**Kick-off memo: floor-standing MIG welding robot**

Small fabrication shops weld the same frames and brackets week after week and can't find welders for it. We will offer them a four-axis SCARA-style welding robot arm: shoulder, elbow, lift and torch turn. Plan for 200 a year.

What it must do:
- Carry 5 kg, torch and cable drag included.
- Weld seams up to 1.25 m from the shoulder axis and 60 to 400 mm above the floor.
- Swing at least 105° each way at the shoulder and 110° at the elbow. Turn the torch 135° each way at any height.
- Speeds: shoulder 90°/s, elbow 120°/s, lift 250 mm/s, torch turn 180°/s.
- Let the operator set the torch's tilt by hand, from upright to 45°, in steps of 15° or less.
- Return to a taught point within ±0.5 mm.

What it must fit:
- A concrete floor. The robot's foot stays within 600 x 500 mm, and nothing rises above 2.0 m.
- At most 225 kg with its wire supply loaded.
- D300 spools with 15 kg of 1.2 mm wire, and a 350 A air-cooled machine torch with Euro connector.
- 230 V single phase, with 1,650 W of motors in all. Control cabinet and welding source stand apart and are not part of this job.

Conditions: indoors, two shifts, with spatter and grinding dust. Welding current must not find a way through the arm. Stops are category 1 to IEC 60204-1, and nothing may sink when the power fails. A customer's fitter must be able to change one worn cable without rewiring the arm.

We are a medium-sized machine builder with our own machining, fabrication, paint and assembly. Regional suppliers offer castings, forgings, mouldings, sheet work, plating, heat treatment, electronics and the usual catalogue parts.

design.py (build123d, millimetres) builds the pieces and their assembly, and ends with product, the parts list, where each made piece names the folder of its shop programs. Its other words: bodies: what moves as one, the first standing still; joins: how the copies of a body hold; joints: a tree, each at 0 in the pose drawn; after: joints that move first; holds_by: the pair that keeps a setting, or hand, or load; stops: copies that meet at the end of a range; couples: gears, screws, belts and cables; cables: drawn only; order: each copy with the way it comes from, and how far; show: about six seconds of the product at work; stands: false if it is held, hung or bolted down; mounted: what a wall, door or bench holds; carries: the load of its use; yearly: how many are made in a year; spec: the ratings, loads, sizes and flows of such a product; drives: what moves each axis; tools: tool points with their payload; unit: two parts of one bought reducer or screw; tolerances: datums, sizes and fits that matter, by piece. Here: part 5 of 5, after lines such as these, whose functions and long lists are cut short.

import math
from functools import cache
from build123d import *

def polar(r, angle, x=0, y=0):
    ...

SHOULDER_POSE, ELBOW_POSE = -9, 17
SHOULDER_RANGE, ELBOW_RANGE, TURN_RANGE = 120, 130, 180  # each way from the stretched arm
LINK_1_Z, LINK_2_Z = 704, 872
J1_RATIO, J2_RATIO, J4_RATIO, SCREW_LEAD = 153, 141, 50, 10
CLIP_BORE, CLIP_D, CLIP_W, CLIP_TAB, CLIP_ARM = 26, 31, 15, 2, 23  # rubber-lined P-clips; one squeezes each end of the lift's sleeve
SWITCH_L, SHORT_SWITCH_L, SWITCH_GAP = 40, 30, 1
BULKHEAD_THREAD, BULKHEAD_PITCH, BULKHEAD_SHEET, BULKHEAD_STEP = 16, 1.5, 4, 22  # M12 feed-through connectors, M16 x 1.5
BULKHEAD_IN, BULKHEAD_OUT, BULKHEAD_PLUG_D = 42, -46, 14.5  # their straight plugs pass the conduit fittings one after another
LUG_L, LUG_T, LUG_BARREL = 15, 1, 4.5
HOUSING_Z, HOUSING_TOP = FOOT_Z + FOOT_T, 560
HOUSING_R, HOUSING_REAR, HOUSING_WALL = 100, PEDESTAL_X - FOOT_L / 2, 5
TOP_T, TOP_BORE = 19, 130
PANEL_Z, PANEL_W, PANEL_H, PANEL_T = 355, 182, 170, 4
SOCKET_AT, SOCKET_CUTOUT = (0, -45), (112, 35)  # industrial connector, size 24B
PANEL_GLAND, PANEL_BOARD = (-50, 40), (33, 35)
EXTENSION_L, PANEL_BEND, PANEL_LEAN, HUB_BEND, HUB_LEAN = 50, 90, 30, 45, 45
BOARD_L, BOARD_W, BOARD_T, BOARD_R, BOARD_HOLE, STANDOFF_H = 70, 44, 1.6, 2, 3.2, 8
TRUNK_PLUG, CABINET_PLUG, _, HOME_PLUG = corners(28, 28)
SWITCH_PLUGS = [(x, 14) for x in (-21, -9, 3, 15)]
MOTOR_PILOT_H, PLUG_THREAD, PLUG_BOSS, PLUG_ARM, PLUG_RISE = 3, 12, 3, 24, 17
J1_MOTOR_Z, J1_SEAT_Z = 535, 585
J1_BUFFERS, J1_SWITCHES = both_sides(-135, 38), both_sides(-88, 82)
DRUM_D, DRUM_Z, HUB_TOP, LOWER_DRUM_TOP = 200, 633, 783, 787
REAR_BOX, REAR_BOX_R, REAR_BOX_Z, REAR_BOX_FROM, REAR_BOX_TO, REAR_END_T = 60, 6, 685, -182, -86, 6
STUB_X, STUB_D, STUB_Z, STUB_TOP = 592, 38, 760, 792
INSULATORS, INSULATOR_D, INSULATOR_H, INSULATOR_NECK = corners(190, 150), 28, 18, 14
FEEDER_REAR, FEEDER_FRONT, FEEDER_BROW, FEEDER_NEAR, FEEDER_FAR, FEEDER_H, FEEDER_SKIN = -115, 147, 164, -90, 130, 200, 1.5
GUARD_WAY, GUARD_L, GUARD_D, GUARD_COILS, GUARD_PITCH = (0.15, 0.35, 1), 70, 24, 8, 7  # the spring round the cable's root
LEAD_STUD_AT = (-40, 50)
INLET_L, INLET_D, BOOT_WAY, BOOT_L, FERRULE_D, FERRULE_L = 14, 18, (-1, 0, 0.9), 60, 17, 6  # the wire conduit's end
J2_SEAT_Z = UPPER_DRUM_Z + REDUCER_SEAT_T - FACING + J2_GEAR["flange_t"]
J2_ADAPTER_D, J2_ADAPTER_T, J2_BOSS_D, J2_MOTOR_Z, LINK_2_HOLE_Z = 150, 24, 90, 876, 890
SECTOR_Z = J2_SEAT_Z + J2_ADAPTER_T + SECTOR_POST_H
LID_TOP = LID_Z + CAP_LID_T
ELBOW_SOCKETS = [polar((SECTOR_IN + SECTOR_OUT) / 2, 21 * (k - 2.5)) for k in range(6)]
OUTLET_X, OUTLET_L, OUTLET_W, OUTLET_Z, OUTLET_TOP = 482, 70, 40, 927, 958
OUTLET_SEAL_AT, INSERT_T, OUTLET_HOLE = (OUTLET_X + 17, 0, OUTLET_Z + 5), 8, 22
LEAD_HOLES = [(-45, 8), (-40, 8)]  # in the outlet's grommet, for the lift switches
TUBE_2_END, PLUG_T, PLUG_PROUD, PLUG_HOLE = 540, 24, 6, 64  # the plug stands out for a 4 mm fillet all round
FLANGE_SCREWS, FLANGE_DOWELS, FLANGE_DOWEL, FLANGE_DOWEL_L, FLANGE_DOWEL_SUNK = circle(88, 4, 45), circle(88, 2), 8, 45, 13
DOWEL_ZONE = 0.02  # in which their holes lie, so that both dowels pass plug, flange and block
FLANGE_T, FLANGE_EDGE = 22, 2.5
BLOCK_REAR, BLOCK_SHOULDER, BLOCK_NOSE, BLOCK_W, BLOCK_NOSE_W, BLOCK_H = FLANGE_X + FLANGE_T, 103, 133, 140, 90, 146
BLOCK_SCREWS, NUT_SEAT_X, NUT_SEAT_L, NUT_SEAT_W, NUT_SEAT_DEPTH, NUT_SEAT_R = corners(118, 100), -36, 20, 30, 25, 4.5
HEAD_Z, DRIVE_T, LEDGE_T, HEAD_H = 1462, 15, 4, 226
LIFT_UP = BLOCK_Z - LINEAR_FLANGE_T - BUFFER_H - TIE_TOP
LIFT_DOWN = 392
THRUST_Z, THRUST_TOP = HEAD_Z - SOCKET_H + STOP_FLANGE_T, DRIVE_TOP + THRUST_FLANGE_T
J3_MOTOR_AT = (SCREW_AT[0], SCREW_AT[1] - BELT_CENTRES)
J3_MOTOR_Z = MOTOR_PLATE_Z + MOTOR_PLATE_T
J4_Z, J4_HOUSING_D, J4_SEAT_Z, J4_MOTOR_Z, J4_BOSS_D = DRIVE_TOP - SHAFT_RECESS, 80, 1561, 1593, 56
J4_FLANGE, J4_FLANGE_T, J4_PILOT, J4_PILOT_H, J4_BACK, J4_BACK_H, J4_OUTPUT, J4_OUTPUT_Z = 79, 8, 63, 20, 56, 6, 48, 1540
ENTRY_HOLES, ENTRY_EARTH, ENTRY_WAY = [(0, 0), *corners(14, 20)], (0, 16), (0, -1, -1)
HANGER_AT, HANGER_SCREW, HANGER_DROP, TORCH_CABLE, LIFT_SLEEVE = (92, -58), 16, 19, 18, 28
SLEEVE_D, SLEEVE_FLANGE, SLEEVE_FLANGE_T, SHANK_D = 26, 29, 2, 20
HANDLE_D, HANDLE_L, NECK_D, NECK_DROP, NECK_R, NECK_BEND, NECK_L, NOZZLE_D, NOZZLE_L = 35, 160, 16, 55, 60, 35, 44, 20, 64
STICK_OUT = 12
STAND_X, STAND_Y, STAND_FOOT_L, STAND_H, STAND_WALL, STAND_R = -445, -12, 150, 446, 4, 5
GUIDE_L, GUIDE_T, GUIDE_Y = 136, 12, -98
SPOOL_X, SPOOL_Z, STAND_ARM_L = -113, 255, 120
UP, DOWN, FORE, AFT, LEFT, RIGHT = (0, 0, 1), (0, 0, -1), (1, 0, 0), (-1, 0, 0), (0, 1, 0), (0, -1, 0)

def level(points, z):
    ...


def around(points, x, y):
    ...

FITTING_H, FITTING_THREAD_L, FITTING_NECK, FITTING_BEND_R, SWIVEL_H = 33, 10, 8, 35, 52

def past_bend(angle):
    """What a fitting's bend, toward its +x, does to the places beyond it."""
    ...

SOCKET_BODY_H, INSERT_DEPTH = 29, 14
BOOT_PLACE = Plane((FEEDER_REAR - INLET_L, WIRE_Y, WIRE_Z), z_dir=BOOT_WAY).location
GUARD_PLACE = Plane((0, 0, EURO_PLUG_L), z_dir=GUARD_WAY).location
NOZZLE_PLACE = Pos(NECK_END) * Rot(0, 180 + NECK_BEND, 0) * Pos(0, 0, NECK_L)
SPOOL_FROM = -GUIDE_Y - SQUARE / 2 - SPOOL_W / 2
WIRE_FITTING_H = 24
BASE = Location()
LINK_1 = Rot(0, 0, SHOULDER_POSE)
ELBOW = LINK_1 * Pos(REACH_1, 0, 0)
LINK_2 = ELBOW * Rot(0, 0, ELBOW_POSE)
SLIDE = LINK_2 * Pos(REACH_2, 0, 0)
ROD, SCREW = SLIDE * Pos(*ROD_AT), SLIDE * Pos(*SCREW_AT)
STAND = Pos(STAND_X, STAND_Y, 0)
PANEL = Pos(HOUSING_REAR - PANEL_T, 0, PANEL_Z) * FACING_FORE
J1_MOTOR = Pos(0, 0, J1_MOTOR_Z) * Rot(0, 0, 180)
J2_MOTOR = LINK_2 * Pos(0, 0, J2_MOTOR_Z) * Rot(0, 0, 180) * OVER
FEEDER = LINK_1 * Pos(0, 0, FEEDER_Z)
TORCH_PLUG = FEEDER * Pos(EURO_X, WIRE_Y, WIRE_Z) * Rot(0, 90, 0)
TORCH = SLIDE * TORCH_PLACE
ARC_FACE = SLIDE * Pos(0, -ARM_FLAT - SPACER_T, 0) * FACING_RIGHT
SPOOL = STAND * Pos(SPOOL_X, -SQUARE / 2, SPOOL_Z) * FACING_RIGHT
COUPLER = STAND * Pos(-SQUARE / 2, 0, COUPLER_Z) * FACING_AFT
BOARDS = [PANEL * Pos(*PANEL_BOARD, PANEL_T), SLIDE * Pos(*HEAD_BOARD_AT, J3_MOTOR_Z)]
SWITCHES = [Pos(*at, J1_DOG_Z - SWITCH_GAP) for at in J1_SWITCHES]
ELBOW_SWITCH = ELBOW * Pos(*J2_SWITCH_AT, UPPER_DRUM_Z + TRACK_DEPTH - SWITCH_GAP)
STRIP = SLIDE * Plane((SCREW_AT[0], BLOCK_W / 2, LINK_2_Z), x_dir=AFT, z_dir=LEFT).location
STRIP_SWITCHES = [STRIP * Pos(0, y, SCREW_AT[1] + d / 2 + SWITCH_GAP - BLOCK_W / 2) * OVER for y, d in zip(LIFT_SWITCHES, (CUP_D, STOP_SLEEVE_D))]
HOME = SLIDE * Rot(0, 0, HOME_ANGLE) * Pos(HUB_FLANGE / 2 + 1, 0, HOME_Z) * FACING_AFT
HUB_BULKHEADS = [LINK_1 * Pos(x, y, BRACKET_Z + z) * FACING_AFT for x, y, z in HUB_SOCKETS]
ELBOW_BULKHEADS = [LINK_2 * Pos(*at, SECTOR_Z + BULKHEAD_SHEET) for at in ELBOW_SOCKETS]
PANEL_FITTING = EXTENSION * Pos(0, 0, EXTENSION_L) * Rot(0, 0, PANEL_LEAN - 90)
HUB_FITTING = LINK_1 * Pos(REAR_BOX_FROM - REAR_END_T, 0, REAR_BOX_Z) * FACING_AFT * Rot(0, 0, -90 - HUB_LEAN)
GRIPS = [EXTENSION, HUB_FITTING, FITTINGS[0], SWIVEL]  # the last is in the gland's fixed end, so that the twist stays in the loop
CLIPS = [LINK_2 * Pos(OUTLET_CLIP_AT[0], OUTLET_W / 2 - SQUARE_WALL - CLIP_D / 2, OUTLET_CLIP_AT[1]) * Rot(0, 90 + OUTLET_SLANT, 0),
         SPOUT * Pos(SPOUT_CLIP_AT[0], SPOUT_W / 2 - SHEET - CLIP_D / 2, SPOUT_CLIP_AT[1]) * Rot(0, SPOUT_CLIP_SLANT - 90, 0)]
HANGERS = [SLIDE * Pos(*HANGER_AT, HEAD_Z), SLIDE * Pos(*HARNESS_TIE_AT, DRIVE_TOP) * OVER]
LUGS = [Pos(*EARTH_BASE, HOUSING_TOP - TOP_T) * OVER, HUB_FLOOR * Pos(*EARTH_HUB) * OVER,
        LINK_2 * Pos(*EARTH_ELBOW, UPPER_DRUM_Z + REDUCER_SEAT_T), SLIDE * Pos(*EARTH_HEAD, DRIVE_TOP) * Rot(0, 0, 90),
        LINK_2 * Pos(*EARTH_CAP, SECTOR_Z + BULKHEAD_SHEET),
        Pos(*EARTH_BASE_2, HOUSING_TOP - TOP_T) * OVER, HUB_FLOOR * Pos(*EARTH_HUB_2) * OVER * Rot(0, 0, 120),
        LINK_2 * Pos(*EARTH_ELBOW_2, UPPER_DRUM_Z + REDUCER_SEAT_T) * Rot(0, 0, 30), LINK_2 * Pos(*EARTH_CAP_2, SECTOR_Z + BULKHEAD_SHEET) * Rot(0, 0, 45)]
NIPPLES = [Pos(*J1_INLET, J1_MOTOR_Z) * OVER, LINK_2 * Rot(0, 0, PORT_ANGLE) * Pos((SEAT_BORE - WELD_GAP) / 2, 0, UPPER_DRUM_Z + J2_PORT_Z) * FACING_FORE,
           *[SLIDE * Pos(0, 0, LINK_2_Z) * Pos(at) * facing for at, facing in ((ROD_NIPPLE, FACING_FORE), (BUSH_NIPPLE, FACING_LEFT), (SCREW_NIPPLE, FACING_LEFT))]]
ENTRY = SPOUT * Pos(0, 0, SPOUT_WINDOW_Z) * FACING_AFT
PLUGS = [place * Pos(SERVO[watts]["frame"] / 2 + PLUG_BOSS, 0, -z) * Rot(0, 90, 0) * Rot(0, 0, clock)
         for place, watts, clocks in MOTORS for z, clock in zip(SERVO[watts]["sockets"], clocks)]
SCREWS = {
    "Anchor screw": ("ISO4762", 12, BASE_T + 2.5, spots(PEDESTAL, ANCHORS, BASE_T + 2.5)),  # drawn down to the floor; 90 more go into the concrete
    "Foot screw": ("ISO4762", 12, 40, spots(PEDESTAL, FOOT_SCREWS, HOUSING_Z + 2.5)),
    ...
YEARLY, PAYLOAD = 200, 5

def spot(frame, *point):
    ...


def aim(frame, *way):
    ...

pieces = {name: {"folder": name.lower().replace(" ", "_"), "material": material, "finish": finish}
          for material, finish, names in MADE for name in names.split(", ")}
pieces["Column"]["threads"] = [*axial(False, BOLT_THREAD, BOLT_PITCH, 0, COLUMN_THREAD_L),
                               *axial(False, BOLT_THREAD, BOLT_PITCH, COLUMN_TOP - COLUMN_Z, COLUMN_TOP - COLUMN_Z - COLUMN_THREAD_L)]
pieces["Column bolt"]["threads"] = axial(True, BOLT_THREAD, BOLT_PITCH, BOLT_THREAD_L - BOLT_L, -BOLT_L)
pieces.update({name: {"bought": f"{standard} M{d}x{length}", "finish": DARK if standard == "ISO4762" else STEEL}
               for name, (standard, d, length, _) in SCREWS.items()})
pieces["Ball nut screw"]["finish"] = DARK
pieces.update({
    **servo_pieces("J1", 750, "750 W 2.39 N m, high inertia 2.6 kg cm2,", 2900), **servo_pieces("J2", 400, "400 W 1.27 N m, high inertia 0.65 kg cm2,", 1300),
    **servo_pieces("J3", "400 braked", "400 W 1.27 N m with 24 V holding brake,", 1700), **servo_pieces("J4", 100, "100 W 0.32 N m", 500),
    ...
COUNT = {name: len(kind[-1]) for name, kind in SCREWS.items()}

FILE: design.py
COUNT.update({"Post": 4, "Brace": 4, "Anchor washer": 4, "Foot washer": 4, "Foot dowel": 2, "Flange dowel": 2, "Feeder insulator": 4,
              "Insulating washer": 4, "Feed roll": 4, "Block nut": 4, "Column bush": 2, "Column wiper": 2, "Linear bearing": 2, "Column bolt": 2,
              "Thrust bearing inner": 2, "Thrust bearing outer": 2, "Cable hanger": 2, "Motor pillar": 4, "Stand washer": 2, "Feeder washer": 4,
              "Shoulder pin": 2, "Elbow pin": 2, "Stop buffer": 2, "Limit switch": 2, "Limit switch nut": 2, "Lift switch": 2, "Lift switch nut": 2,
              "Bracket post": 3, "Lid post": 3, "Cable grip": 4, "Arc dowel": 2, "Clamp screw": 2, "Elbow buffer": 2, "Stop dowel": 2, "Pillar washer": 4})


def copies(names):
    """Every copy of the pieces listed; "Name-2" and "Name-5..8" pick some, and "@name" is a group."""
    found = []
    for name in names.split(", "):
        piece, _, which = name.rpartition("-")
        if name[0] == "@":
            found.append(name)
        elif which[:1].isdigit() and piece:
            first, _, last = which.partition("..")
            found += [f"{piece}-{k}" for k in range(int(first), int(last or first) + 1)]
        else:
            found += [f"{name}-{k + 1}" for k in range(COUNT.get(name, 1))]
    return found


def joined(how, piece, others):
    return [[a, b, how] for a in copies(piece) for b in copies(others)]


def paired(how, some, others):
    return [[a, b, how] for a, b in zip(copies(some), copies(others))]


def put(names, way=UP, travel=100, frame=BASE):
    return {"put": copies(names), "from": aim(frame, *way), "travel": travel}


def led(names, frame, *moves):
    """Several straight moves, from its place outward."""
    return {"put": copies(names), "path": [[round(v, 3) for v in (frame * Pos(move)).position - frame.position] for move in moves]}


def group(name, *steps):
    return {"group": name, "steps": list(steps)}


def turning(name, on, moves, frame, z, reach=None, pose=0):
    joint = {"name": name, "type": "hinge", "on": on, "moves": moves, "at": spot(frame, 0, 0, z), "axis": list(UP)}
    return {**joint, "range": [-reach - pose, reach - pose]} if reach else joint


bodies = {
    "base": copies("Base plate"),
    "J1 rotor": copies("J1 rotor, J1 input gear, J1 gear seal, J1 gear screw"),
    "link 1": copies("Hub, Hub floor, Link 1 tube, Lower drum, Elbow seat, Rear box, Rear box end, J1 dog, Stop seat, Conduit stub, Stub grommet, "
                     "Hub grommet, Earth lug-2, Earth screw-2, Earth lug-7, Earth screw-7, Output dowel-1..2, "
                     "J1 output screw, J1 reducer carrier, J2 reducer carrier, J2 output screw, Bottom cover, Bottom cover screw, Hub fitting, Conduit fitting-1, "
                     "Cable grip-2..3, Hub bracket, Bracket screw, Bulkhead connector-1..9, Elbow pin, Elbow buffer, Elbow switch, Elbow switch nut, "
                     "Feeder plate, Feeder plate screw, Feeder insulator, Insulating washer, Feeder washer, "
                     "Feeder screw, Feeder case, Inlet ferrule, Feeder door, Hinge screw, Feed drive, Feed roll, Feed roll screw, Feed motor, "
                     "Feed motor screw, Feeder button, Feeder stud, Torch plug"),
    "J2 rotor": copies("J2 rotor, J2 input gear, J2 gear seal, J2 gear screw"),
    "link 2": copies("Upper drum, Reducer seat, Link 2 tube, J2 dog, Outlet box, Outlet grommet, Tube plug, J2 output seal, J2 reducer case, J2 O-ring, "
                     "J2 adapter, J2 input seal, J2 motor, J2 motor screw, J2 case screw, Motor plug-3..4, Cap tube, Cap lid, Cap set screw, Swivel gland, "
                     "Conduit fitting-2, Flange dowel, End flange, Flange screw, Slide block, Block screw, Block nut, Grease nipple-2..5, Column bush, "
                     "Column wiper, Linear bearing, Linear bearing screw, Screw cap, Screw cap screw, Ball nut, Ball nut screw, Lift buffer-2..3, "
                     "Vent plug-2, Bracket post, Elbow bracket, Bulkhead connector-10..15, Lid post, Lid seal, Lid screw, Cable grip-4, "
                     "Nose screw, Switch strip, Strip screw, Lift switch, Lift switch nut, Earth lug-3, Earth screw-3, Earth lug-5, Earth screw-5, Earth lug-8..9, Earth screw-8..9, "
                     "Outlet guard, Sleeve clip-1, Clip screw-1, Clip nut-1"),
    "slide": copies("Column, Guide rod, Tie plate, Column socket, Drive plate, Column bolt, Rod washer, Rod bottom bolt, Rod top screw, Lift buffer-1, "
                    "Tail cup, Tail cup screw, Tail bearing outer, Thrust housing, Thrust housing screw, Thrust bearing outer, Belt, Motor pillar, "
                    "Stop sleeve, Screw seal, Jack screw, Pillar washer, Spout guard, Sleeve clip-2, Clip screw-2, Clip nut-2, "
                    "Motor plate, Pillar screw, J3 motor, J3 motor screw, Motor plug-5..8, Standoff-5..8, Head board, Board screw-5..8, J4 housing, "
                    "J4 housing screw, Circular spline, J4 adapter, J4 case screw, J4 motor, J4 motor screw, Home switch, Home switch nut, "
                    "Spindle bearing outer, Steady bearing outer, Head wrap, Head roof, Head cover screw, Entry plate, Cable spout, Entry grommet, "
                    "Entry screw, Cable hanger, Hanger screw, Earth lug-4, Earth screw-4"),
    "ball screw": copies("Ball screw, Tail bearing inner, Circlip, Thrust bearing inner, Bearing spacer, Lock nut, "
                         "Pulley key, Screw pulley, Pulley set screw-2"),
    "J3 rotor": copies("J3 rotor, Motor pulley, Pulley set screw-1"),
    "J4 rotor": copies("J4 rotor, Wave generator, J4 gear screw"),
    "torch": copies("Spindle, Flexspline, Drive hub, J4 output screw, Spindle key, Spindle bearing inner, Spindle collar, Collar set screw, Torch arm, "
                    "Arm pin, Arm screw, Arc dowel, Arc spacer, Arc plate, Arc screw, Torch clamp, Clamp screw, Torch sleeve, Pinch screw, Torch handle, Torch neck, "
                    "Torch nozzle, Contact tip, Steady bearing inner, Spindle washer, Spindle screw"),
    "spool": copies("Spool hub, Spool nut, Wire spool"),
}

# Screws are set with medium thread-locking compound, nipples and vent plugs with thread sealant. Screws and posts that carry the earth go in dry.
joins = [  # all welds are MAG fillets, but for the TIG seams of head cover and spout
    *joined("weld", "Base plate, Pedestal top", "Post, Brace"),
    *joined("weld", "Housing wall", "Housing foot, Housing back, Housing top"), *joined("weld", "Housing back", "Housing foot"),
    *joined("weld", "Hub", "Hub floor, Rear box"), *joined("weld", "Rear box", "Rear box end"), *joined("weld", "Lower drum", "Elbow seat"),
    *joined("weld", "Link 1 tube", "Hub, Lower drum, J1 dog, Stop seat, Conduit stub"),
    *joined("weld", "Link 2 tube", "Upper drum, J2 dog, Outlet box, Tube plug"), *joined("weld", "Upper drum", "Reducer seat"),
    *paired("weld", "Head roof, Entry plate", "Head wrap, Cable spout"),
    *joined("weld", "Stand post", "Stand foot, Stand arm, Guide arm"),
    *joined("press", "Foot dowel", "Pedestal top"), *joined("press", "Flange dowel", "Tube plug"), *joined("press", "Stop dowel", "Housing top"),
    *paired("press", "Output dowel-1..2", "J1 reducer carrier, J2 reducer carrier"),
    *paired("press", "J1 input seal, J1 output seal, J2 input seal, J2 output seal", "J1 adapter, Shoulder ring, J2 adapter, Reducer seat"),
    *joined("press", "Column bush", "Slide block"), *paired("press", "Column wiper", "Column bush"),
    *joined("press", "Spindle bearing outer", "Column bolt-1"), *joined("press", "Thrust bearing outer, Stop sleeve", "Thrust housing"),
    *joined("press", "Screw seal", "Stop sleeve"), *joined("press", "Drive hub, Arm pin", "Spindle"), *joined("press", "Arc dowel", "Torch arm"),
    *joined("press", "Shoulder pin", "Stop block"), *joined("press", "Elbow pin", "Stop seat"),
    *paired("press", "Cable grip", "Fitting extension, Hub fitting, Conduit fitting-1, Swivel gland"),
    *paired("press", "Steady bearing outer, Outlet grommet, Hub grommet, Tube insert", "Column, Outlet box, Rear box, Stand arm"),
    *paired("glue", "Lift buffer-1..3", "Tie plate, Linear bearing-1, Screw cap"), *paired("glue", "Stop buffer, Elbow buffer", "Shoulder pin, Elbow pin"),
    *joined("glue", "Lid seal", "Cap lid"), *paired("clamp", "Outlet guard, Spout guard", "Outlet box, Cable spout"),
    *joined("snap", "Spool cover lid", "Spool cover back"),
    *paired("clamp", "Torch clamp, Torch sleeve, Torch arm", "Torch sleeve, Torch neck, Spindle"),
]


# ---- Cables
def way(body, frame, point, heading):
    return [body, spot(frame, *point), aim(frame, *heading)]


def strand(route, place):
    """One cable of the harness, at its place (in the plane of the bends, and across it) in the bundle."""
    through = []
    for body, frame, point, heading in route:
        normal = Vector(0, 1, 0).cross(Vector(heading)).normalized()
        across = Vector(heading).normalized().cross(normal)
        through.append(way(body, frame, Vector(point) + normal * place[0] + across * place[1], heading))
    return through


def plug(body, number):
    return way(body, PLUGS[number - 1], (PLUG_ARM, 0, PLUG_RISE), AFT)


def socket(y):
    return way("base", PANEL, (y, SOCKET_AT[1], INSERT_DEPTH), UP)


def board_plug(number, at, heading=DOWN):
    return way(("base", "slide")[number], BOARDS[number], (*at, STANDOFF_H + BOARD_T + 8), heading)


def into_head(hole, angle):
    """Through its hole in the entry grommet, and through the tie at this place round the bundle."""
    return [way("slide", ENTRY, (*ENTRY_HOLES[hole], 0), ENTRY_WAY), way("slide", HANGERS[1], (0, *polar(5.8, angle, 0, -HANGER_DROP)), FORE)]


def lug(number, heading):
    return way(("base", "link 1", "link 2", "slide", "link 2", "base", "link 1", "link 2", "link 2")[number - 1], LUGS[number - 1], (LUG_L, 0, LUG_BARREL / 2), heading)


def bulkhead(body, place):
    """The ways into a feed-through connector and out of it."""
    return [way(body, place, (0, 0, end), DOWN) for end in (BULKHEAD_IN, BULKHEAD_OUT)]


def cable(d, finish, *through):
    return {"d": d, "finish": finish, "through": list(through)}


def through_bend(body, place, angle):
    """The way through an angled fitting, from its thread to its mouth."""
    steps = [(turn, FITTING_NECK) for turn in range(0, angle + 1, 45)] + [(angle, FITTING_H)]
    return [(body, place * past_bend(turn), (0, 0, z), UP) for turn, z in steps]


def seen_from(frame, route, sign=1):
    """A route in the axes of its link, so that the bundle isn't twisted with a fitting; sign -1 runs it backward."""
    return [(body, frame, tuple((frame.inverse() * place * Pos(point)).position), tuple(sign * Vector(aim(frame.inverse() * place, *heading))))
            for body, place, point, heading in route[::sign]]


def step_down(start, end):
    """Two equal bends under the cap's lid, between two points at which a lead runs straight down."""
    start, end = Vector(start), Vector(end)
    run = Vector(end.X - start.X, end.Y - start.Y)
    turn = 2 * math.degrees(math.atan2(run.length, start.Z - end.Z))
    r = (start.Z - end.Z) / 2 / polar(1, turn)[1]
    (down, out), aside = polar(1, turn / 2), run.normalized()
    half, slant = aside * r * (1 - down) + Vector(DOWN) * r * out, aside * out + Vector(DOWN) * down
    steps = [(start + half, slant), ((start + end) / 2, aside * polar(1, turn)[1] + Vector(DOWN) * polar(1, turn)[0]), (end - half, slant)]
    return [way("link 2", LINK_2, point, heading) for point, heading in steps]


GLAND_Y, GLAND_Z = PANEL_GLAND[0], PANEL_Z + PANEL_GLAND[1]
PANEL_WAY, HUB_WAY = seen_from(BASE, through_bend("base", PANEL_FITTING, PANEL_BEND)), seen_from(LINK_1, through_bend("link 1", HUB_FITTING, HUB_BEND), -1)
# The shoulder's loop is 0.69 m long and carries itself. Over J1's range it stays 25 mm from the stand and the wire conduit, and bends to a radius
# of 70 at the least
SHOULDER_LOOP = [PANEL_WAY[-1], ("base", BASE, (-332, 49, 511), (-0.82, 0.55, 0.17)), ("base", BASE, (-426, 122, 519), (-0.64, 0.76, 0.13)),
                 ("link 1", LINK_1, (-481, 122, 547), (-0.06, 0.83, 0.55)), ("link 1", LINK_1, (-444, 171, 602), (0.8, 0.17, 0.58)),
                 ("link 1", LINK_1, (-330, 116, 638), (0.7, -0.7, 0.07)), HUB_WAY[0]]
ELBOW_LOOP = [("link 1", LINK_1, (STUB_X, 0, STUB_TOP + FITTING_H), UP), ("link 1", LINK_1, (574, 0, 935), (-0.36, 0, 1)),
              ("link 1", LINK_1, (534, 0, 1085), UP), ("link 1", LINK_1, (582, 0, 1194), (1, 0, 0.85)), ("link 1", LINK_1, (690, 0, 1233), FORE),
              ("link 2", LINK_2, (0, 0, LID_TOP + SWIVEL_H + FITTING_H), DOWN)]
LIFT_LOOP = [("link 2", LINK_2, (*OUTLET_SEAL_AT[:2], OUTLET_SEAL_AT[2] + INSERT_T / 2), UP),
             *seen_from(LINK_2, [("link 2", CLIPS[0], (0, 0, end * CLIP_W / 2), DOWN) for end in (1, -1)]),
             ("link 2", LINK_2, (420, 3, 1006), (-1, 0, 1.1)), ("link 2", SLIDE, (-238, 6, 1100), UP),
             ("slide", SLIDE, (-165, 30, 1450), (0.25, 0.07, 1)), ("slide", SLIDE, (-143, 44, 1536), (0.27, 0.12, 1)), ("slide", SLIDE, (-112, 50, 1569), (1, 0.05, 0.2)),
             *seen_from(SLIDE, [("slide", CLIPS[1], (0, 0, end * CLIP_W / 2), DOWN) for end in (1, -1)])]
TO_HUB = [("base", BASE, (-118, GLAND_Y, 355), UP), ("base", BASE, (HOUSING_REAR + 10, GLAND_Y, GLAND_Z), AFT), *PANEL_WAY[:-1], *SHOULDER_LOOP, *HUB_WAY[1:],
          ("link 1", LINK_1, (REAR_BOX_TO, 0, REAR_BOX_Z), FORE)]
TO_ELBOW = [("link 1", LINK_1, (DRUM_D / 2, 0, LINK_1_Z), FORE), ("link 1", LINK_1, (STUB_X - 50, 0, LINK_1_Z), FORE),
            ("link 1", LINK_1, (STUB_X, 0, STUB_Z - 6), UP), *ELBOW_LOOP, ("link 2", LINK_2, (0, 0, LID_TOP - FITTING_THREAD_L), DOWN)]
TO_HEAD = [("link 2", LINK_2, (DRUM_D / 2 + 4, 0, LINK_2_HOLE_Z - 16), FORE), ("link 2", LINK_2, (OUTLET_X - 22, 0, LINK_2_HOLE_Z), FORE),
           ("link 2", LINK_2, (*OUTLET_SEAL_AT[:2], OUTLET_SEAL_AT[2] - INSERT_T / 2), UP), *LIFT_LOOP]
POWER, ENCODER, SIGNAL, EARTH, BLACK = "orange rubber", "green rubber", "grey rubber", "green-yellow rubber", "black rubber"
# Each cable of the harness: diameter, colour, place in the bundle, and its connector under the elbow's cap; in the order of the hub's connectors
HARNESS = {
    "J2 power": (6.5, POWER, (5.7, -3.3), None), "J2 limit": (3, SIGNAL, (9.6, 0), None), "J2 encoder": (6, ENCODER, (5.7, 3.3), None),
    "J3 power": (7, POWER, (0, -6.6), 0), "J3 encoder": (6, ENCODER, (0, 0), 2), "signal": (5, SIGNAL, (0, 6.6), 5),
    "J4 power": (6, POWER, (-5.7, -3.3), 1), "J3 limit": (3, SIGNAL, (-9.6, 0), 3), "J4 encoder": (6, ENCODER, (-5.7, 3.3), 4),
}
EARTH_PLACE, PAST_ENCODER = (4.8, 8.3), (-44, -26, 990)
WIRE_TOP = STAND_H + GUIDE_T + WIRE_FITTING_H


def under_lid(name):
    """Where a cable of the harness leaves the swivel gland."""
    along_bend, across = HARNESS[name][2]
    return (-along_bend, across, LID_TOP - FITTING_THREAD_L)


def harness(name, start, *ends, route=TO_ELBOW):
    """A cable in its lengths, which plug together in the hub and under the elbow's cap, so that each loop is changed by itself."""
    d, finish, place, number = HARNESS[name]
    hub_in, hub_out = bulkhead("link 1", HUB_BULKHEADS[list(HARNESS).index(name)])
    shoulder, elbow = cable(d, finish, *start, hub_in), [hub_out, *strand(route, place)]
    if number is None:
        return [shoulder, cable(d, finish, *elbow, *ends[0])]
    cap_in, cap_out = bulkhead("link 2", ELBOW_BULKHEADS[number])
    across = step_down(under_lid(name), (*ELBOW_SOCKETS[number], SECTOR_Z + BULKHEAD_SHEET + BULKHEAD_IN))
    return [shoulder, cable(d, finish, *elbow, *across, cap_in), *[cable(d, finish, cap_out, *end) for end in ends]]


def along(route, name):
    return strand(route, HARNESS[name][2])


def from_socket(name, y):
    return [socket(y), *along(TO_HUB, name)]


def from_board(name, at):
    return [board_plug(0, at, UP), *along(TO_HUB[1:], name)]


def lift_lead(number, *outside):
    """Through link 2 and the outlet's grommet, and along the block's far flank."""
    (x, y), = around([LEAD_HOLES[number]], OUTLET_SEAL_AT[0], 0)
    return [*strand(TO_HEAD[:1], (-9.6, 3 * number)), way("link 2", LINK_2, (x - 30, y + 4 * number, 904), FORE), way("link 2", LINK_2, (x, y, OUTLET_Z - 3), UP),
            way("link 2", LINK_2, (x, y, OUTLET_TOP - 10), UP), way("link 2", LINK_2, (x, y + 14, OUTLET_TOP + 4), LEFT),
            way("link 2", SLIDE, (-80, 82, 900 + 4 * number), (1, 0.1, -0.2)),
            *[way("link 2", SLIDE, *step) for step in outside], way("link 2", STRIP_SWITCHES[number], (0, 0, -SHORT_SWITCH_L), UP)]


# Supply, all from the control cabinet through the base connector. The stop button is of category 1 (IEC 60204-1): the drives first brake
# J1 to J4 to a stand, in 0.35 s at most with all axes at full speed; after 0.5 s the two-channel safety relay takes their torque off, drops the
# J3 brake and keeps the arc off. On mains loss or a drive's fault, relays that close without power short each motor's
# windings through resistors, and these go on holding the level J1 and J2 back. The drives keep the encoders' batteries.
#   3 x 0 to 230 V from drive 1, 4.8 A, 14 A peak:  J1 motor, 4 x 1.5 mm2          5 V 0.2 A from each drive: its encoder, 3 screened pairs
#   3 x 0 to 230 V from drive 2, 2.8 A, 8.4 A peak: J2 motor, 4 x 0.75 mm2
#   3 x 0 to 230 V from drive 3, 2.8 A, 8.4 A peak: J3 motor, 4 x 0.75 mm2
#   3 x 0 to 230 V from drive 4, 1.1 A, 3.3 A peak: J4 motor, 4 x 0.5 mm2
#   24 V 0.3 A from a supply of its own: J3 brake, on a screened pair in that motor's cable. Two relays switch a pole each, and a
#   suppressor sits at them. A hold-to-run button in the cabinet frees the brake while the drive is off, and the slide then sinks against the
#   shorted windings: so it is let down on its buffer before the belt is taken off.
#   24 V 1 A: base board, which fuses it and feeds the two J1 limit switches, the J2 switch and the two J3 switches in series (inputs 1 to 4)
#   and, by the signal cable, the head board with the J4 home switch (input 5). Every input is high in normal running, so a broken lead stops
#   the robot. The limit switches lie beyond the controller's ranges, and go to the controller and the drives' overtravel inputs, not to the
#   safety relay: an open circuit is a stop of category 2, which brakes all axes, ends the arc and leaves the torque on. In set-up mode, while the
#   pendant's limit release is held, that axis can be jogged back at a tenth of its speed. In the same mode and at that speed each axis finds
#   its zero: it runs until its switch opens, backs off until it closes, and takes the encoder's next index.
#   The home switch opens as the torch handle nears link 2, and the lift must then be 100 mm down, which leaves the torch cable 168 mm under the link.
#   Protective earth, 1.5 mm2: from screw to screw in housing, link 1, elbow bracket, link 2 and head, so that no bearing carries it. Each wire
#   has its own terminal and screw at both ends, and the steel between two screws joins them; their seats are masked in painting. Each motor
#   has its own core. Connector panel, floor cover, cap tube, cap lid, head cover, and the entry plate with its spout and clip, are earthed by their
#   screws and posts, which bear on spots that are masked in painting.
# From the welding source through the coupler on the stand: 350 A, shielding gas, and 24 V 5 A for the feed motor and the gas valve. The return
# lead goes from the work to the source. Lead, hose and cores are one cable here, and the gas has no drawn passage in the bought units
cables = [
    cable(8, POWER, socket(20), way("base", BASE, (-75, 45, 385), (0.2, 0, 1)), plug("base", 1)),
    cable(6, ENCODER, socket(8), plug("base", 2)),
    *harness("J2 power", from_socket("J2 power", -46), [*step_down(under_lid("J2 power"), PAST_ENCODER), way("link 2", LINK_2, PAST_ENCODER, DOWN), plug("link 2", 3)]),
    *harness("J2 encoder", from_socket("J2 encoder", -34),
             [*step_down(under_lid("J2 encoder"), (LINK_2.inverse() * PLUGS[3] * Pos(PLUG_ARM, 0, PLUG_RISE)).position), plug("link 2", 4)]),
    *harness("J3 power", from_socket("J3 power", -49),
             [*along(TO_HEAD, "J3 power"), *into_head(2, 54), way("slide", SLIDE, (42, 40, 1535), (0.2, -0.3, 1)), plug("slide", 5)]),
    *harness("J3 encoder", from_socket("J3 encoder", -40),
             [*along(TO_HEAD, "J3 encoder"), *into_head(0, 198), way("slide", SLIDE, (40, 54, 1560), (0.1, -0.1, 1)), plug("slide", 6)]),
    *harness("J4 power", from_socket("J4 power", -43),
             [*along(TO_HEAD, "J4 power"), *into_head(3, -18), way("slide", SLIDE, (32, 46, 1555), UP), plug("slide", 7)]),
    *harness("J4 encoder", from_socket("J4 encoder", -37),
             [*along(TO_HEAD, "J4 encoder"), *into_head(4, -90), way("slide", SLIDE, (32, 60, 1580), UP), plug("slide", 8)]),
    cable(5, SIGNAL, socket(44), way("base", BASE, (-122, 48, 348), UP), board_plug(0, CABINET_PLUG)),
    *harness("signal", from_board("signal", TRUNK_PLUG), [*along(TO_HEAD, "signal"), *into_head(1, 126), way("slide", SLIDE, (42, 63, 1545), UP),
                                                          way("slide", SLIDE, (62, 42, 1576), (1, -0.8, 0)), board_plug(1, TRUNK_PLUG)]),
    *[cable(3, SIGNAL, way("base", switch, (0, 0, -SWITCH_L), DOWN), way("base", BASE, (*at, HOUSING_TOP - TOP_T - 5), DOWN), board_plug(0, header))
      for switch, at, header in zip(SWITCHES, J1_SWITCHES, SWITCH_PLUGS)],
    *harness("J2 limit", from_board("J2 limit", SWITCH_PLUGS[2]),
             [way("link 1", ELBOW, (-DRUM_D / 2, 0, LINK_1_Z), FORE), way("link 1", ELBOW_SWITCH, (0, 0, -SWITCH_L), UP)], route=TO_ELBOW[:2]),
    *harness("J3 limit", from_board("J3 limit", SWITCH_PLUGS[3]),
             lift_lead(0, ((40, 84, 870), (1, 0.2, -0.6)), ((90, 114, 790), (0.2, 0, -1))), lift_lead(1, ((40, 84, 900), (1, 0.1, 0.3)), ((90, 97, 968), (0.2, 0, 1)))),
    cable(3, SIGNAL, way("slide", HOME, (0, 0, -SHORT_SWITCH_L), DOWN), way("slide", SLIDE, (5, -66, 1541), (0.45, 0, 1)), way("slide", SLIDE, (48, -10, 1580), LEFT),
          way("slide", SLIDE, (70, 44, 1582), (1, 0.5, 0)), board_plug(1, HOME_PLUG)),
    cable(3, EARTH, socket(32), way("base", BASE, (-66, 50, 515), UP), lug(1, AFT)),
    cable(3, EARTH, lug(6, FORE), way("base", BASE, (-68, 58, 515), DOWN), way("base", BASE, (-105, 10, 420), (-0.4, -1, -0.5)),
          *strand(TO_HUB[1:], EARTH_PLACE), way("link 1", LINK_1, (-55, -20, 675), (0.6, -1, 0)),
          lug(7, AFT)),
    cable(3, EARTH, lug(2, FORE), way("link 1", LINK_1, (62, -42, 680), (0.5, 0.8, 0.5)), *strand(TO_ELBOW, EARTH_PLACE),
          way("link 2", LINK_2, (2, 42, 1018), (0.3, 1, -0.6)), way("link 2", LINK_2, (14, 60, 974), DOWN), lug(5, AFT)),
    cable(3, EARTH, lug(9, FORE), way("link 2", LINK_2, (-45.2, 65.1, 951), (0, 0.78, -0.6)), way("link 2", LINK_2, (-40.3, 71.4, 925), (0.1, 0.1, -1)),
          way("link 2", LINK_2, (-8, 83, 845), DOWN), lug(8, AFT)),
    cable(3, EARTH, lug(3, FORE), way("link 2", LINK_2, (48, 68, 856), (0.1, -0.1, 1)), way("link 2", LINK_2, (72, 34, 870), (0.5, -0.85, 0)),
          *strand(TO_HEAD, EARTH_PLACE), way("slide", ENTRY, (*ENTRY_EARTH, 0), ENTRY_WAY), way("slide", SLIDE, (-27, 66, 1491), DOWN), lug(4, AFT)),
    cable(34, BLACK, *[way(*step) for step in SHOULDER_LOOP]),  # corrugated conduit
    cable(32, BLACK, *[way(*step) for step in ELBOW_LOOP]),  # corrugated conduit
    cable(LIFT_SLEEVE, "black fabric", *[way(*step) for step in LIFT_LOOP]),  # sleeve
    cable(TORCH_CABLE, BLACK, way("link 1", TORCH_PLUG * GUARD_PLACE, (0, 0, GUARD_L), UP), way("link 1", LINK_1, (502, 8, 856), (0.6, 0.75, -0.35)),
          way("link 1", LINK_1, (590, 190, 790), (0.7, 0.65, -0.15)), way("link 2", SLIDE, (-405, 135, 859), (1, -0.2, 0.45)),
          way("link 2", SLIDE, (-236, 75, 1021), (0.5, -0.3, 0.85)), way("slide", SLIDE, (-98, -25, 1316), (0.55, -0.3, 0.8)),
          way("slide", SLIDE, (*HANGER_AT, HEAD_Z - HANGER_DROP), FORE), way("slide", SLIDE, (346, -25, 1298), (0.65, 0.1, -0.75)),
          way("slide", SLIDE, (422, -6, 1100), DOWN), way("slide", SLIDE, (343, 0, 904), (-0.65, 0, -0.75)),
          way("torch", TORCH, (0, 0, SLEEVE_FLANGE_T + HANDLE_L), DOWN)),
    cable(14, BLACK, way("base", STAND, (0, GUIDE_Y, WIRE_TOP), UP), way("base", BASE, (-517, -105, 695), (-0.4, 0.05, 1)),
          way("base", BASE, (-560, -95, 850), UP), way("base", BASE, (-351, -60, 1042), FORE), way("link 1", FEEDER * BOOT_PLACE, (0, 0, BOOT_L), DOWN)),  # wire conduit
    cable(1.2, "copper", way("base", STAND, (0, GUIDE_Y, SPOOL_Z + 68), UP), way("base", STAND, (0, GUIDE_Y, WIRE_TOP), UP)),  # welding wire
    cable(14, BLACK, way("base", COUPLER, (-18, 0, 17), AFT), way("base", BASE, (-455, 120, 352), (0.45, 1, -0.4)), way("base", BASE, (-335, 270, 305), (1, 0.8, 0.05)),
          way("base", BASE, (-195, 335, 420), (0.5, 0.1, 1)), way("link 1", LINK_1, (-135, 262, 740), (0.25, -0.35, 1)),
          way("link 1", FEEDER, (LEAD_STUD_AT[0], FEEDER_FAR + 16, LEAD_STUD_AT[1]), RIGHT)),  # welding lead, gas, control: 1.1 m, which hang outside the shoulder's loop
]


# ---- Order of assembly
def motor_with_gear(axis, place, gear):
    return group(f"{axis} motor", put(f"{axis} motor, {axis} rotor"), put(gear, UP, 60, place), put(f"{axis} gear seal", UP, 20, place),
                 put(f"{axis} gear screw", UP, 70, place))


def plugs(*numbers):
    return [put(f"Motor plug-{k}", UP, 12, PLUGS[k - 1]) for k in numbers]


def each(name, places, travel, way=UP):
    return [put(f"{name}-{k + 1}", way, travel, place) for k, place in enumerate(places)]


def driven(name, travel):
    return each(name, SCREWS[name][-1], travel)


order = [
    put("Base plate"), put("Brace", UP, 220), put("Post", UP, 220), put("Pedestal top"), put("Anchor washer"), put("Anchor screw"), put("Foot dowel"),
    group("housing", put("Housing foot"), put("Housing wall", UP, 320), put("Housing back", AFT), put("Housing top"),
          put("Earth lug-1, Earth lug-6", DOWN, 320), put("Earth screw-1, Earth screw-6", DOWN, 320), put("Floor cover", DOWN), put("Floor screw", DOWN)),
    put("@housing"), put("Foot washer", UP, 330), put("Foot screw", UP, 330),
    motor_with_gear("J1", J1_MOTOR, "J1 input gear"),
    group("J1 drive", put("J1 adapter"), put("J1 input seal"), put("Grease nipple-1", DOWN), put("@J1 motor", DOWN), put("J1 motor screw", DOWN, 160)),
    put("@J1 drive", UP, 200),
    group("J1 reducer", put("J1 reducer case, J1 reducer carrier"), put("J1 O-ring", DOWN, 30), put("Output dowel-1")),
    put("@J1 reducer"),
    group("shoulder ring", put("Shoulder ring"), put("J1 output seal"), driven("Vent plug", 20)[0]), put("@shoulder ring"), put("J1 case screw", UP, 120),
    group("stop block", put("Stop block"), put("Shoulder pin")),
    put("Stop dowel"), put("@stop block"), put("Stop block screw"), put("Limit switch"), put("Limit switch nut"), put("Stop buffer"),
    led("Motor plug-1", BASE, (-20, 0, 0), (0, 0, -100), (-180, 0, 0)), put("Motor plug-2", AFT, 200),
    group("panel", put("Connector panel"), put("Base socket, Base hood", AFT), put("Socket screw", AFT), put("Fitting extension", AFT), put("Fitting nut", FORE),
          put("Cable grip-1", FORE, 30), put("Panel fitting", AFT, 30), put("Standoff-1..4", FORE, 30), put("Base board", FORE, 30), put("Board screw-1..4", FORE, 30)),
    put("@panel", AFT), put("Panel screw", AFT, 120),

    group("link 1", put("Hub"), put("Hub floor", DOWN), put("Rear box", AFT, 100, LINK_1), put("Rear box end", AFT, 50, LINK_1),
          put("Link 1 tube", FORE, 100, LINK_1), put("Lower drum", FORE, 150, LINK_1), put("Elbow seat"), put("Stop seat"), put("Conduit stub"), put("J1 dog", DOWN)),
    *[group(name, put(fitting), put(f"Cable grip-{k}", DOWN, 30, GRIPS[k - 1]))
      for name, fitting, k in (("hub fitting", "Hub fitting", 2), ("stub fitting", "Conduit fitting-1", 3), ("swivel gland", "Swivel gland", 4))],
    put("@link 1"), put("J1 output screw", UP, 170), put("@hub fitting", AFT, 60, LINK_1), put("Stub grommet"), put("@stub fitting"),
    led("Hub grommet", LINK_1, (40, 0, 0), (0, 0, 150)), put("Earth lug-2, Earth lug-7", UP, 170), put("Earth screw-2, Earth screw-7", UP, 170),
    put("Hub bracket", UP, 170), put("Bracket screw", UP, 170), *[led(f"Bulkhead connector-{k}", LINK_1, (-48, 0, 0), (0, 0, 150)) for k in range(1, 10)],
    put("Elbow pin"), put("Elbow buffer"),

    motor_with_gear("J2", J2_MOTOR, "J2 input gear"),
    group("J2 drive", put("J2 adapter"), put("J2 input seal", DOWN), put("Vent plug-2"), put("@J2 motor"), put("J2 motor screw", UP, 130), *plugs(3, 4)),
    group("J2 reducer", put("J2 reducer case, J2 reducer carrier"), put("J2 O-ring", UP, 30), put("Output dowel-2", DOWN)),

    group("link 2", put("Upper drum"), put("Reducer seat", DOWN), put("Link 2 tube", FORE, 100, LINK_2), put("Tube plug", FORE, 50, LINK_2),
          put("Outlet box"), put("J2 dog", DOWN), put("Earth lug-3, Earth lug-8", UP, 180), put("Earth screw-3, Earth screw-8", UP, 180),
          put("Grease nipple-2", UP, 30, NIPPLES[1]),
          put("J2 output seal", UP, 180), put("@J2 reducer", UP, 200), put("@J2 drive", UP, 180), put("J2 case screw", UP, 200)),
    put("@link 2"), put("J2 output screw", DOWN, 180), put("Elbow switch", DOWN, 180), put("Elbow switch nut", DOWN, 180),
    put("Bottom cover", DOWN), put("Bottom cover screw", DOWN),
    group("elbow bracket", put("Elbow bracket"), put("Bulkhead connector-10..15"), put("Earth lug-5, Earth lug-9"), put("Earth screw-5, Earth screw-9")),
    put("Bracket post", UP, 140), put("@elbow bracket", UP, 120), put("Lid post"),
    group("cap lid", put("Cap lid"), {"put": copies("Lid seal"), "in_place": "wound"}, put("@swivel gland"), put("Conduit fitting-2")),
    put("@cap lid"), put("Lid screw"), put("Cap tube", UP, 230), *driven("Cap set screw", 30),
    put("Outlet grommet"), put("Outlet guard"), put("Sleeve clip-1"), driven("Clip screw", 30)[0], led("Clip nut-1", LINK_2, (0, -10, 0), (-9, 0, 0), (0, 0, 60)),
    put("Flange dowel", FORE, 60, SLIDE), put("End flange", FORE, 60, SLIDE), put("Flange screw", FORE, 60, SLIDE),

    group("ball screw", put("Ball screw, Ball nut")),
    group("stop sleeve", put("Stop sleeve"), put("Screw seal")),
    group("thrust housing", put("Thrust housing"), put("Thrust bearing inner-1, Thrust bearing outer-1", DOWN), put("@stop sleeve", DOWN), put("Bearing spacer"),
          put("Thrust bearing inner-2, Thrust bearing outer-2")),
    group("lower bolt", put("Column bolt-1"), put("Spindle bearing inner, Spindle bearing outer", DOWN)),
    group("lift switches", put("Switch strip"), put("Lift switch", UP, 60, STRIP), put("Lift switch nut", UP, 60, STRIP)),
    group("tail cup", put("Tail cup"), put("Tail bearing inner, Tail bearing outer", DOWN)),
    group("tie plate", put("Tie plate"), put("Lift buffer-1")),
    group("column", put("Column"), put("Steady bearing inner, Steady bearing outer", DOWN)),
    group("cable entry", put("Entry plate"), put("Cable spout", AFT, 50, SLIDE), put("Entry grommet", FORE, 50, SLIDE),
          put("Spout guard"), put("Sleeve clip-2", RIGHT, 50, SLIDE), driven("Clip screw", 30)[1], put("Clip nut-2", RIGHT, 50, SLIDE)),
    group("J4 drive", put("J4 adapter"), put("J4 motor, J4 rotor"), put("J4 motor screw"), put("Wave generator", DOWN), put("J4 gear screw", DOWN)),
    group("spindle", put("Spindle"), put("Spindle key", FORE, 20, SLIDE), put("Drive hub"), put("Spindle washer"), put("Spindle screw")),
    group("J4 gear", put("Circular spline, Flexspline"), put("@spindle", DOWN), put("J4 output screw", DOWN)),
    group("motor plate", put("Motor plate"), put("Standoff-5..8"), put("Head board"), put("Board screw-5..8")),
    group("J3 drive", put("J3 motor, J3 rotor"), put("Motor pulley", DOWN), driven("Pulley set screw", 30)[0], *plugs(5, 6)),
    group("slide", put("Slide block"), put("Column bush-1"), put("Column bush-2", DOWN), put("Column wiper-1"), put("Column wiper-2", DOWN),
          put("Linear bearing-1"), put("Linear bearing-2", DOWN), put("Linear bearing screw-1..4"), put("Linear bearing screw-5..8", DOWN),
          put("Screw cap"), put("Screw cap screw"), put("Lift buffer-2..3"), put("Grease nipple-3, Nose screw", FORE, 30, SLIDE), put("Grease nipple-4..5", LEFT, 40, SLIDE),
          put("@ball screw", DOWN, 800), put("Ball nut screw", DOWN), put("@column", UP, 850), put("Guide rod", UP, 850),
          put("@tail cup", DOWN), put("Circlip", DOWN), put("@tie plate", DOWN), put("Tail cup screw", DOWN),
          put("@lower bolt", DOWN), put("Rod washer", DOWN), put("Rod bottom bolt", DOWN),
          put("Column socket"), put("Drive plate"), put("Column bolt-2"), put("Rod top screw"), put("@thrust housing", UP, 180), put("Thrust housing screw"), put("Lock nut"),
          put("@lift switches", UP, 60, STRIP), put("Strip screw", UP, 60, STRIP),
          put("Pulley key", FORE, 60, SLIDE), put("Screw pulley"), driven("Pulley set screw", 30)[1], put("Cable hanger-2"), put("Hanger screw-2"),
          put("Earth lug-4"), put("Earth screw-4"), put("@cable entry", AFT, 50, SLIDE), put("Entry screw", AFT, 60, SLIDE),
          put("J4 housing"), led("J4 housing screw", SLIDE, (0, 0, -70), (-150, 0, 0)), put("@J4 gear", UP, 960), put("@J4 drive"), put("J4 case screw", UP, 140), *plugs(7, 8),
          put("Home switch", DOWN, 40, HOME), put("Home switch nut", DOWN, 40, HOME),
          put("Spindle collar", DOWN, 120), *driven("Collar set screw", 30),
          put("Belt"), put("Motor pillar"), put("@motor plate"), put("Pillar washer"), put("Pillar screw"),
          put("@J3 drive", UP, 200), put("J3 motor screw", UP, 150), *driven("Jack screw", 30),
          put("Cable hanger-1", DOWN, 40), put("Hanger screw-1", DOWN, 40)),
    put("@slide", FORE, 100, SLIDE),
    *[led(f"Block screw-{k + 1}", SLIDE, (-55, 0, 0), (0, 3 * y, 0)) for k, (y, _) in enumerate(BLOCK_SCREWS)],
    *[led(f"Block nut-{k + 1}", SLIDE, (12, 0, 0), (0, 3 * y, 0)) for k, (y, _) in enumerate(BLOCK_SCREWS)],
    group("head cover", put("Head wrap"), put("Head roof", AFT, 220, SLIDE)),
    put("@head cover", UP, 240), *driven("Head cover screw", 30),

    put("Torch arm", DOWN), put("Arm pin", LEFT, 40, SLIDE), *driven("Arm screw", 40),
    put("Arc dowel", UP, 40, ARC_FACE), put("Arc spacer", UP, 40, ARC_FACE), put("Arc plate", UP, 40, ARC_FACE), put("Arc screw", UP, 60, ARC_FACE),
    group("torch", put("Torch neck"), put("Contact tip", UP, 30, TORCH * NOZZLE_PLACE), put("Torch nozzle", UP, 90, TORCH * NOZZLE_PLACE),
          put("Torch clamp", UP, 50, TORCH), put("Torch sleeve", UP, 50, TORCH), put("Torch handle", UP, 30, TORCH), *driven("Pinch screw", 50)),
    put("@torch", LEFT, 60, SLIDE), put("Clamp screw", UP, 50, ARC_FACE),

    # The feeder is bought assembled; its door, pressure arms and rolls move, and are drawn fast to it
    group("feeder", put("Feeder case, Inlet ferrule, Feed drive, Feed motor"), put("Feed motor screw", RIGHT, 100, LINK_1), put("Feed roll", RIGHT, 100, LINK_1),
          put("Feed roll screw", RIGHT, 100, LINK_1), put("Feeder button, Feeder stud", FORE, 60, LINK_1), put("Feeder door", UP, 220), put("Hinge screw")),
    put("Feeder plate"), put("Feeder plate screw"), put("Feeder insulator"), put("@feeder"),
    *[led(f"{washer}-{k + 1}", LINK_1, (0, 0, -5), (0, 3 * y, 0)) for washer in ("Insulating washer", "Feeder washer") for k, (_, y) in enumerate(INSULATORS)],
    *[led(f"Feeder screw-{k + 1}", LINK_1, (0, 0, -55), (0, 3 * y, 0)) for k, (_, y) in enumerate(INSULATORS)],
    put("Torch plug", FORE, 40, LINK_1),

    group("stand", put("Stand foot"), put("Stand post"), put("Stand arm", AFT), put("Guide arm"), put("Stand flap", AFT), put("Flap screw", AFT),
          put("Tube insert", AFT), put("Wire fitting"), put("Lead coupler", AFT), put("Coupler screw", AFT)),
    put("@stand", UP, 500), put("Stand washer-1", RIGHT, 50), put("Stand washer-2", LEFT, 50), led("Stand anchor", BASE, (0, 0, 120), (-200, 0, 0)),
    put("Spool cover back", RIGHT, 200), put("Spool axle, Spool hub", RIGHT, 200), put("Axle screw", LEFT),
    put("Wire spool", RIGHT, 200), put("Spool nut", RIGHT), put("Spool cover lid", RIGHT, 150),
]

drives = [  # motor torque x ratio x 0.75 in the reducers, x 0.85 in belt and ball screw
    {"joint": "shoulder", "by": copies("J1 motor, J1 rotor"), "rated": 274, "peak": 820, "speed": 90},
    {"joint": "elbow", "by": copies("J2 motor, J2 rotor"), "rated": 134, "peak": 400, "speed": 120},
    {"joint": "lift", "by": copies("J3 motor, J3 rotor"), "rated": 1350, "peak": 4000, "speed": 250, "brake": True},
    {"joint": "torch turn", "by": copies("J4 motor, J4 rotor"), "rated": 12, "peak": 34, "speed": 180},
]


def dowelled(seat, holes):
    return {"datums": [list(seat)], "features": [{"at": list(at), "size": "H7", "position": DOWEL_ZONE} for at in holes]}


tolerances = {
    "Tube plug": dowelled((0, PLUG_HOLE / 2 + 5, PLUG_T), level(FLANGE_DOWELS, PLUG_T - FLANGE_DOWEL_SUNK / 2)),
    "End flange": dowelled((0, 0, FLANGE_T), level(FLANGE_DOWELS, FLANGE_T / 2)),
    "Slide block": dowelled((BLOCK_REAR, 0, 0), [(BLOCK_REAR + FLANGE_DOWEL / 2, y, z) for y, z in FLANGE_DOWELS]),
}

product = {
    "name": "Four-axis swing-arm MIG welding robot",
    "yearly": YEARLY,
    "pieces": pieces,
    "bodies": bodies,
    "joins": joins,
    "joints": [
        turning("shoulder", "base", "link 1", BASE, J1_SEAT_Z, SHOULDER_RANGE, SHOULDER_POSE),
        turning("elbow", "link 1", "link 2", ELBOW, J2_SEAT_Z, ELBOW_RANGE, ELBOW_POSE),
        # From buffer to buffer; the controller's range ends 12 mm before each.
        {"name": "lift", "type": "slide", "on": "link 2", "moves": "slide", "at": spot(SLIDE, 0, 0, LINK_2_Z), "axis": list(UP), "range": [-LIFT_DOWN, LIFT_UP]},
        {**turning("torch turn", "slide", "torch", SLIDE, J4_OUTPUT_Z, TURN_RANGE), "after": {"lift": -100}},
        turning("shoulder rotor", "base", "J1 rotor", BASE, J1_MOTOR_Z),
        turning("elbow rotor", "link 2", "J2 rotor", ELBOW, J2_MOTOR_Z),
        turning("lift screw", "slide", "ball screw", SCREW, THRUST_TOP),
        turning("lift rotor", "slide", "J3 rotor", SLIDE * Pos(*J3_MOTOR_AT), J3_MOTOR_Z),
        turning("torch rotor", "slide", "J4 rotor", SLIDE, J4_MOTOR_Z),
        {"name": "spool", "type": "hinge", "on": "base", "moves": "spool", "at": spot(SPOOL, 0, 0, SPOOL_FROM), "axis": list(RIGHT),
         "holds_by": copies("Spool hub, Spool axle")},
    ],
    "stops": [{"joint": "lift", "at": LIFT_UP, "between": copies("Lift buffer-1, Linear bearing-2")},
              {"joint": "lift", "at": -LIFT_DOWN, "between": copies("Stop sleeve, Lift buffer-3")}],
    "couples": [
        {"follows": "shoulder rotor", "drive": "shoulder", "ratio": J1_RATIO, "between": copies("J1 input gear, J1 reducer carrier"), "unit": True},
        {"follows": "elbow rotor", "drive": "elbow", "ratio": -J2_RATIO, "between": copies("J2 input gear, J2 reducer carrier"), "unit": True},
        {"follows": "lift screw", "drive": "lift", "ratio": 360 / SCREW_LEAD, "between": copies("Ball screw, Ball nut"), "unit": True},
        {"follows": "lift rotor", "drive": "lift screw", "between": copies("Motor pulley, Screw pulley"), "belt": "Belt-1"},
        {"follows": "torch rotor", "drive": "torch turn", "ratio": -J4_RATIO, "between": copies("Wave generator, Flexspline"), "unit": True},
    ],
    "drives": drives,
    "tools": [{"on": "Torch clamp-1", "at": spot(TORCH * NOZZLE_PLACE, 0, 0, NOZZLE_L + STICK_OUT), "payload_kg": PAYLOAD}],
    "carries": [{"on": copies("Torch clamp"), "newtons": 10 * PAYLOAD}],
    "tolerances": tolerances,
    "cables": cables,
    "order": order,
    "show": [
        {"move": {"shoulder": -35, "elbow": 55, "torch turn": -60}, "seconds": 1.5},
        {"move": {"lift": -280}, "seconds": 1.2},
        {"move": {"shoulder": -15, "elbow": 70, "torch turn": 30, "spool": 40}, "seconds": 1.5, "steady": True},
        {"move": {"shoulder": 10, "elbow": 35, "torch turn": 125, "spool": 80}, "seconds": 1.5, "steady": True},
        {"move": {"lift": 0}, "seconds": 1.2},
        {"move": {"shoulder": 0, "elbow": 0, "torch turn": 0}, "seconds": 1},
    ],
    "stands": False,
    # Pedestal and stand are both anchored to the floor.
    "mounted": copies("Base plate, Anchor screw, Stand foot, Stand anchor"),
    "spec": {"grams": 200000, "volts": 230, "watts": 1650,
             "loads": [{"joint": drive["joint"], "newtons" if drive["joint"] == "lift" else "newton_metres": drive["rated"]} for drive in drives]},
}
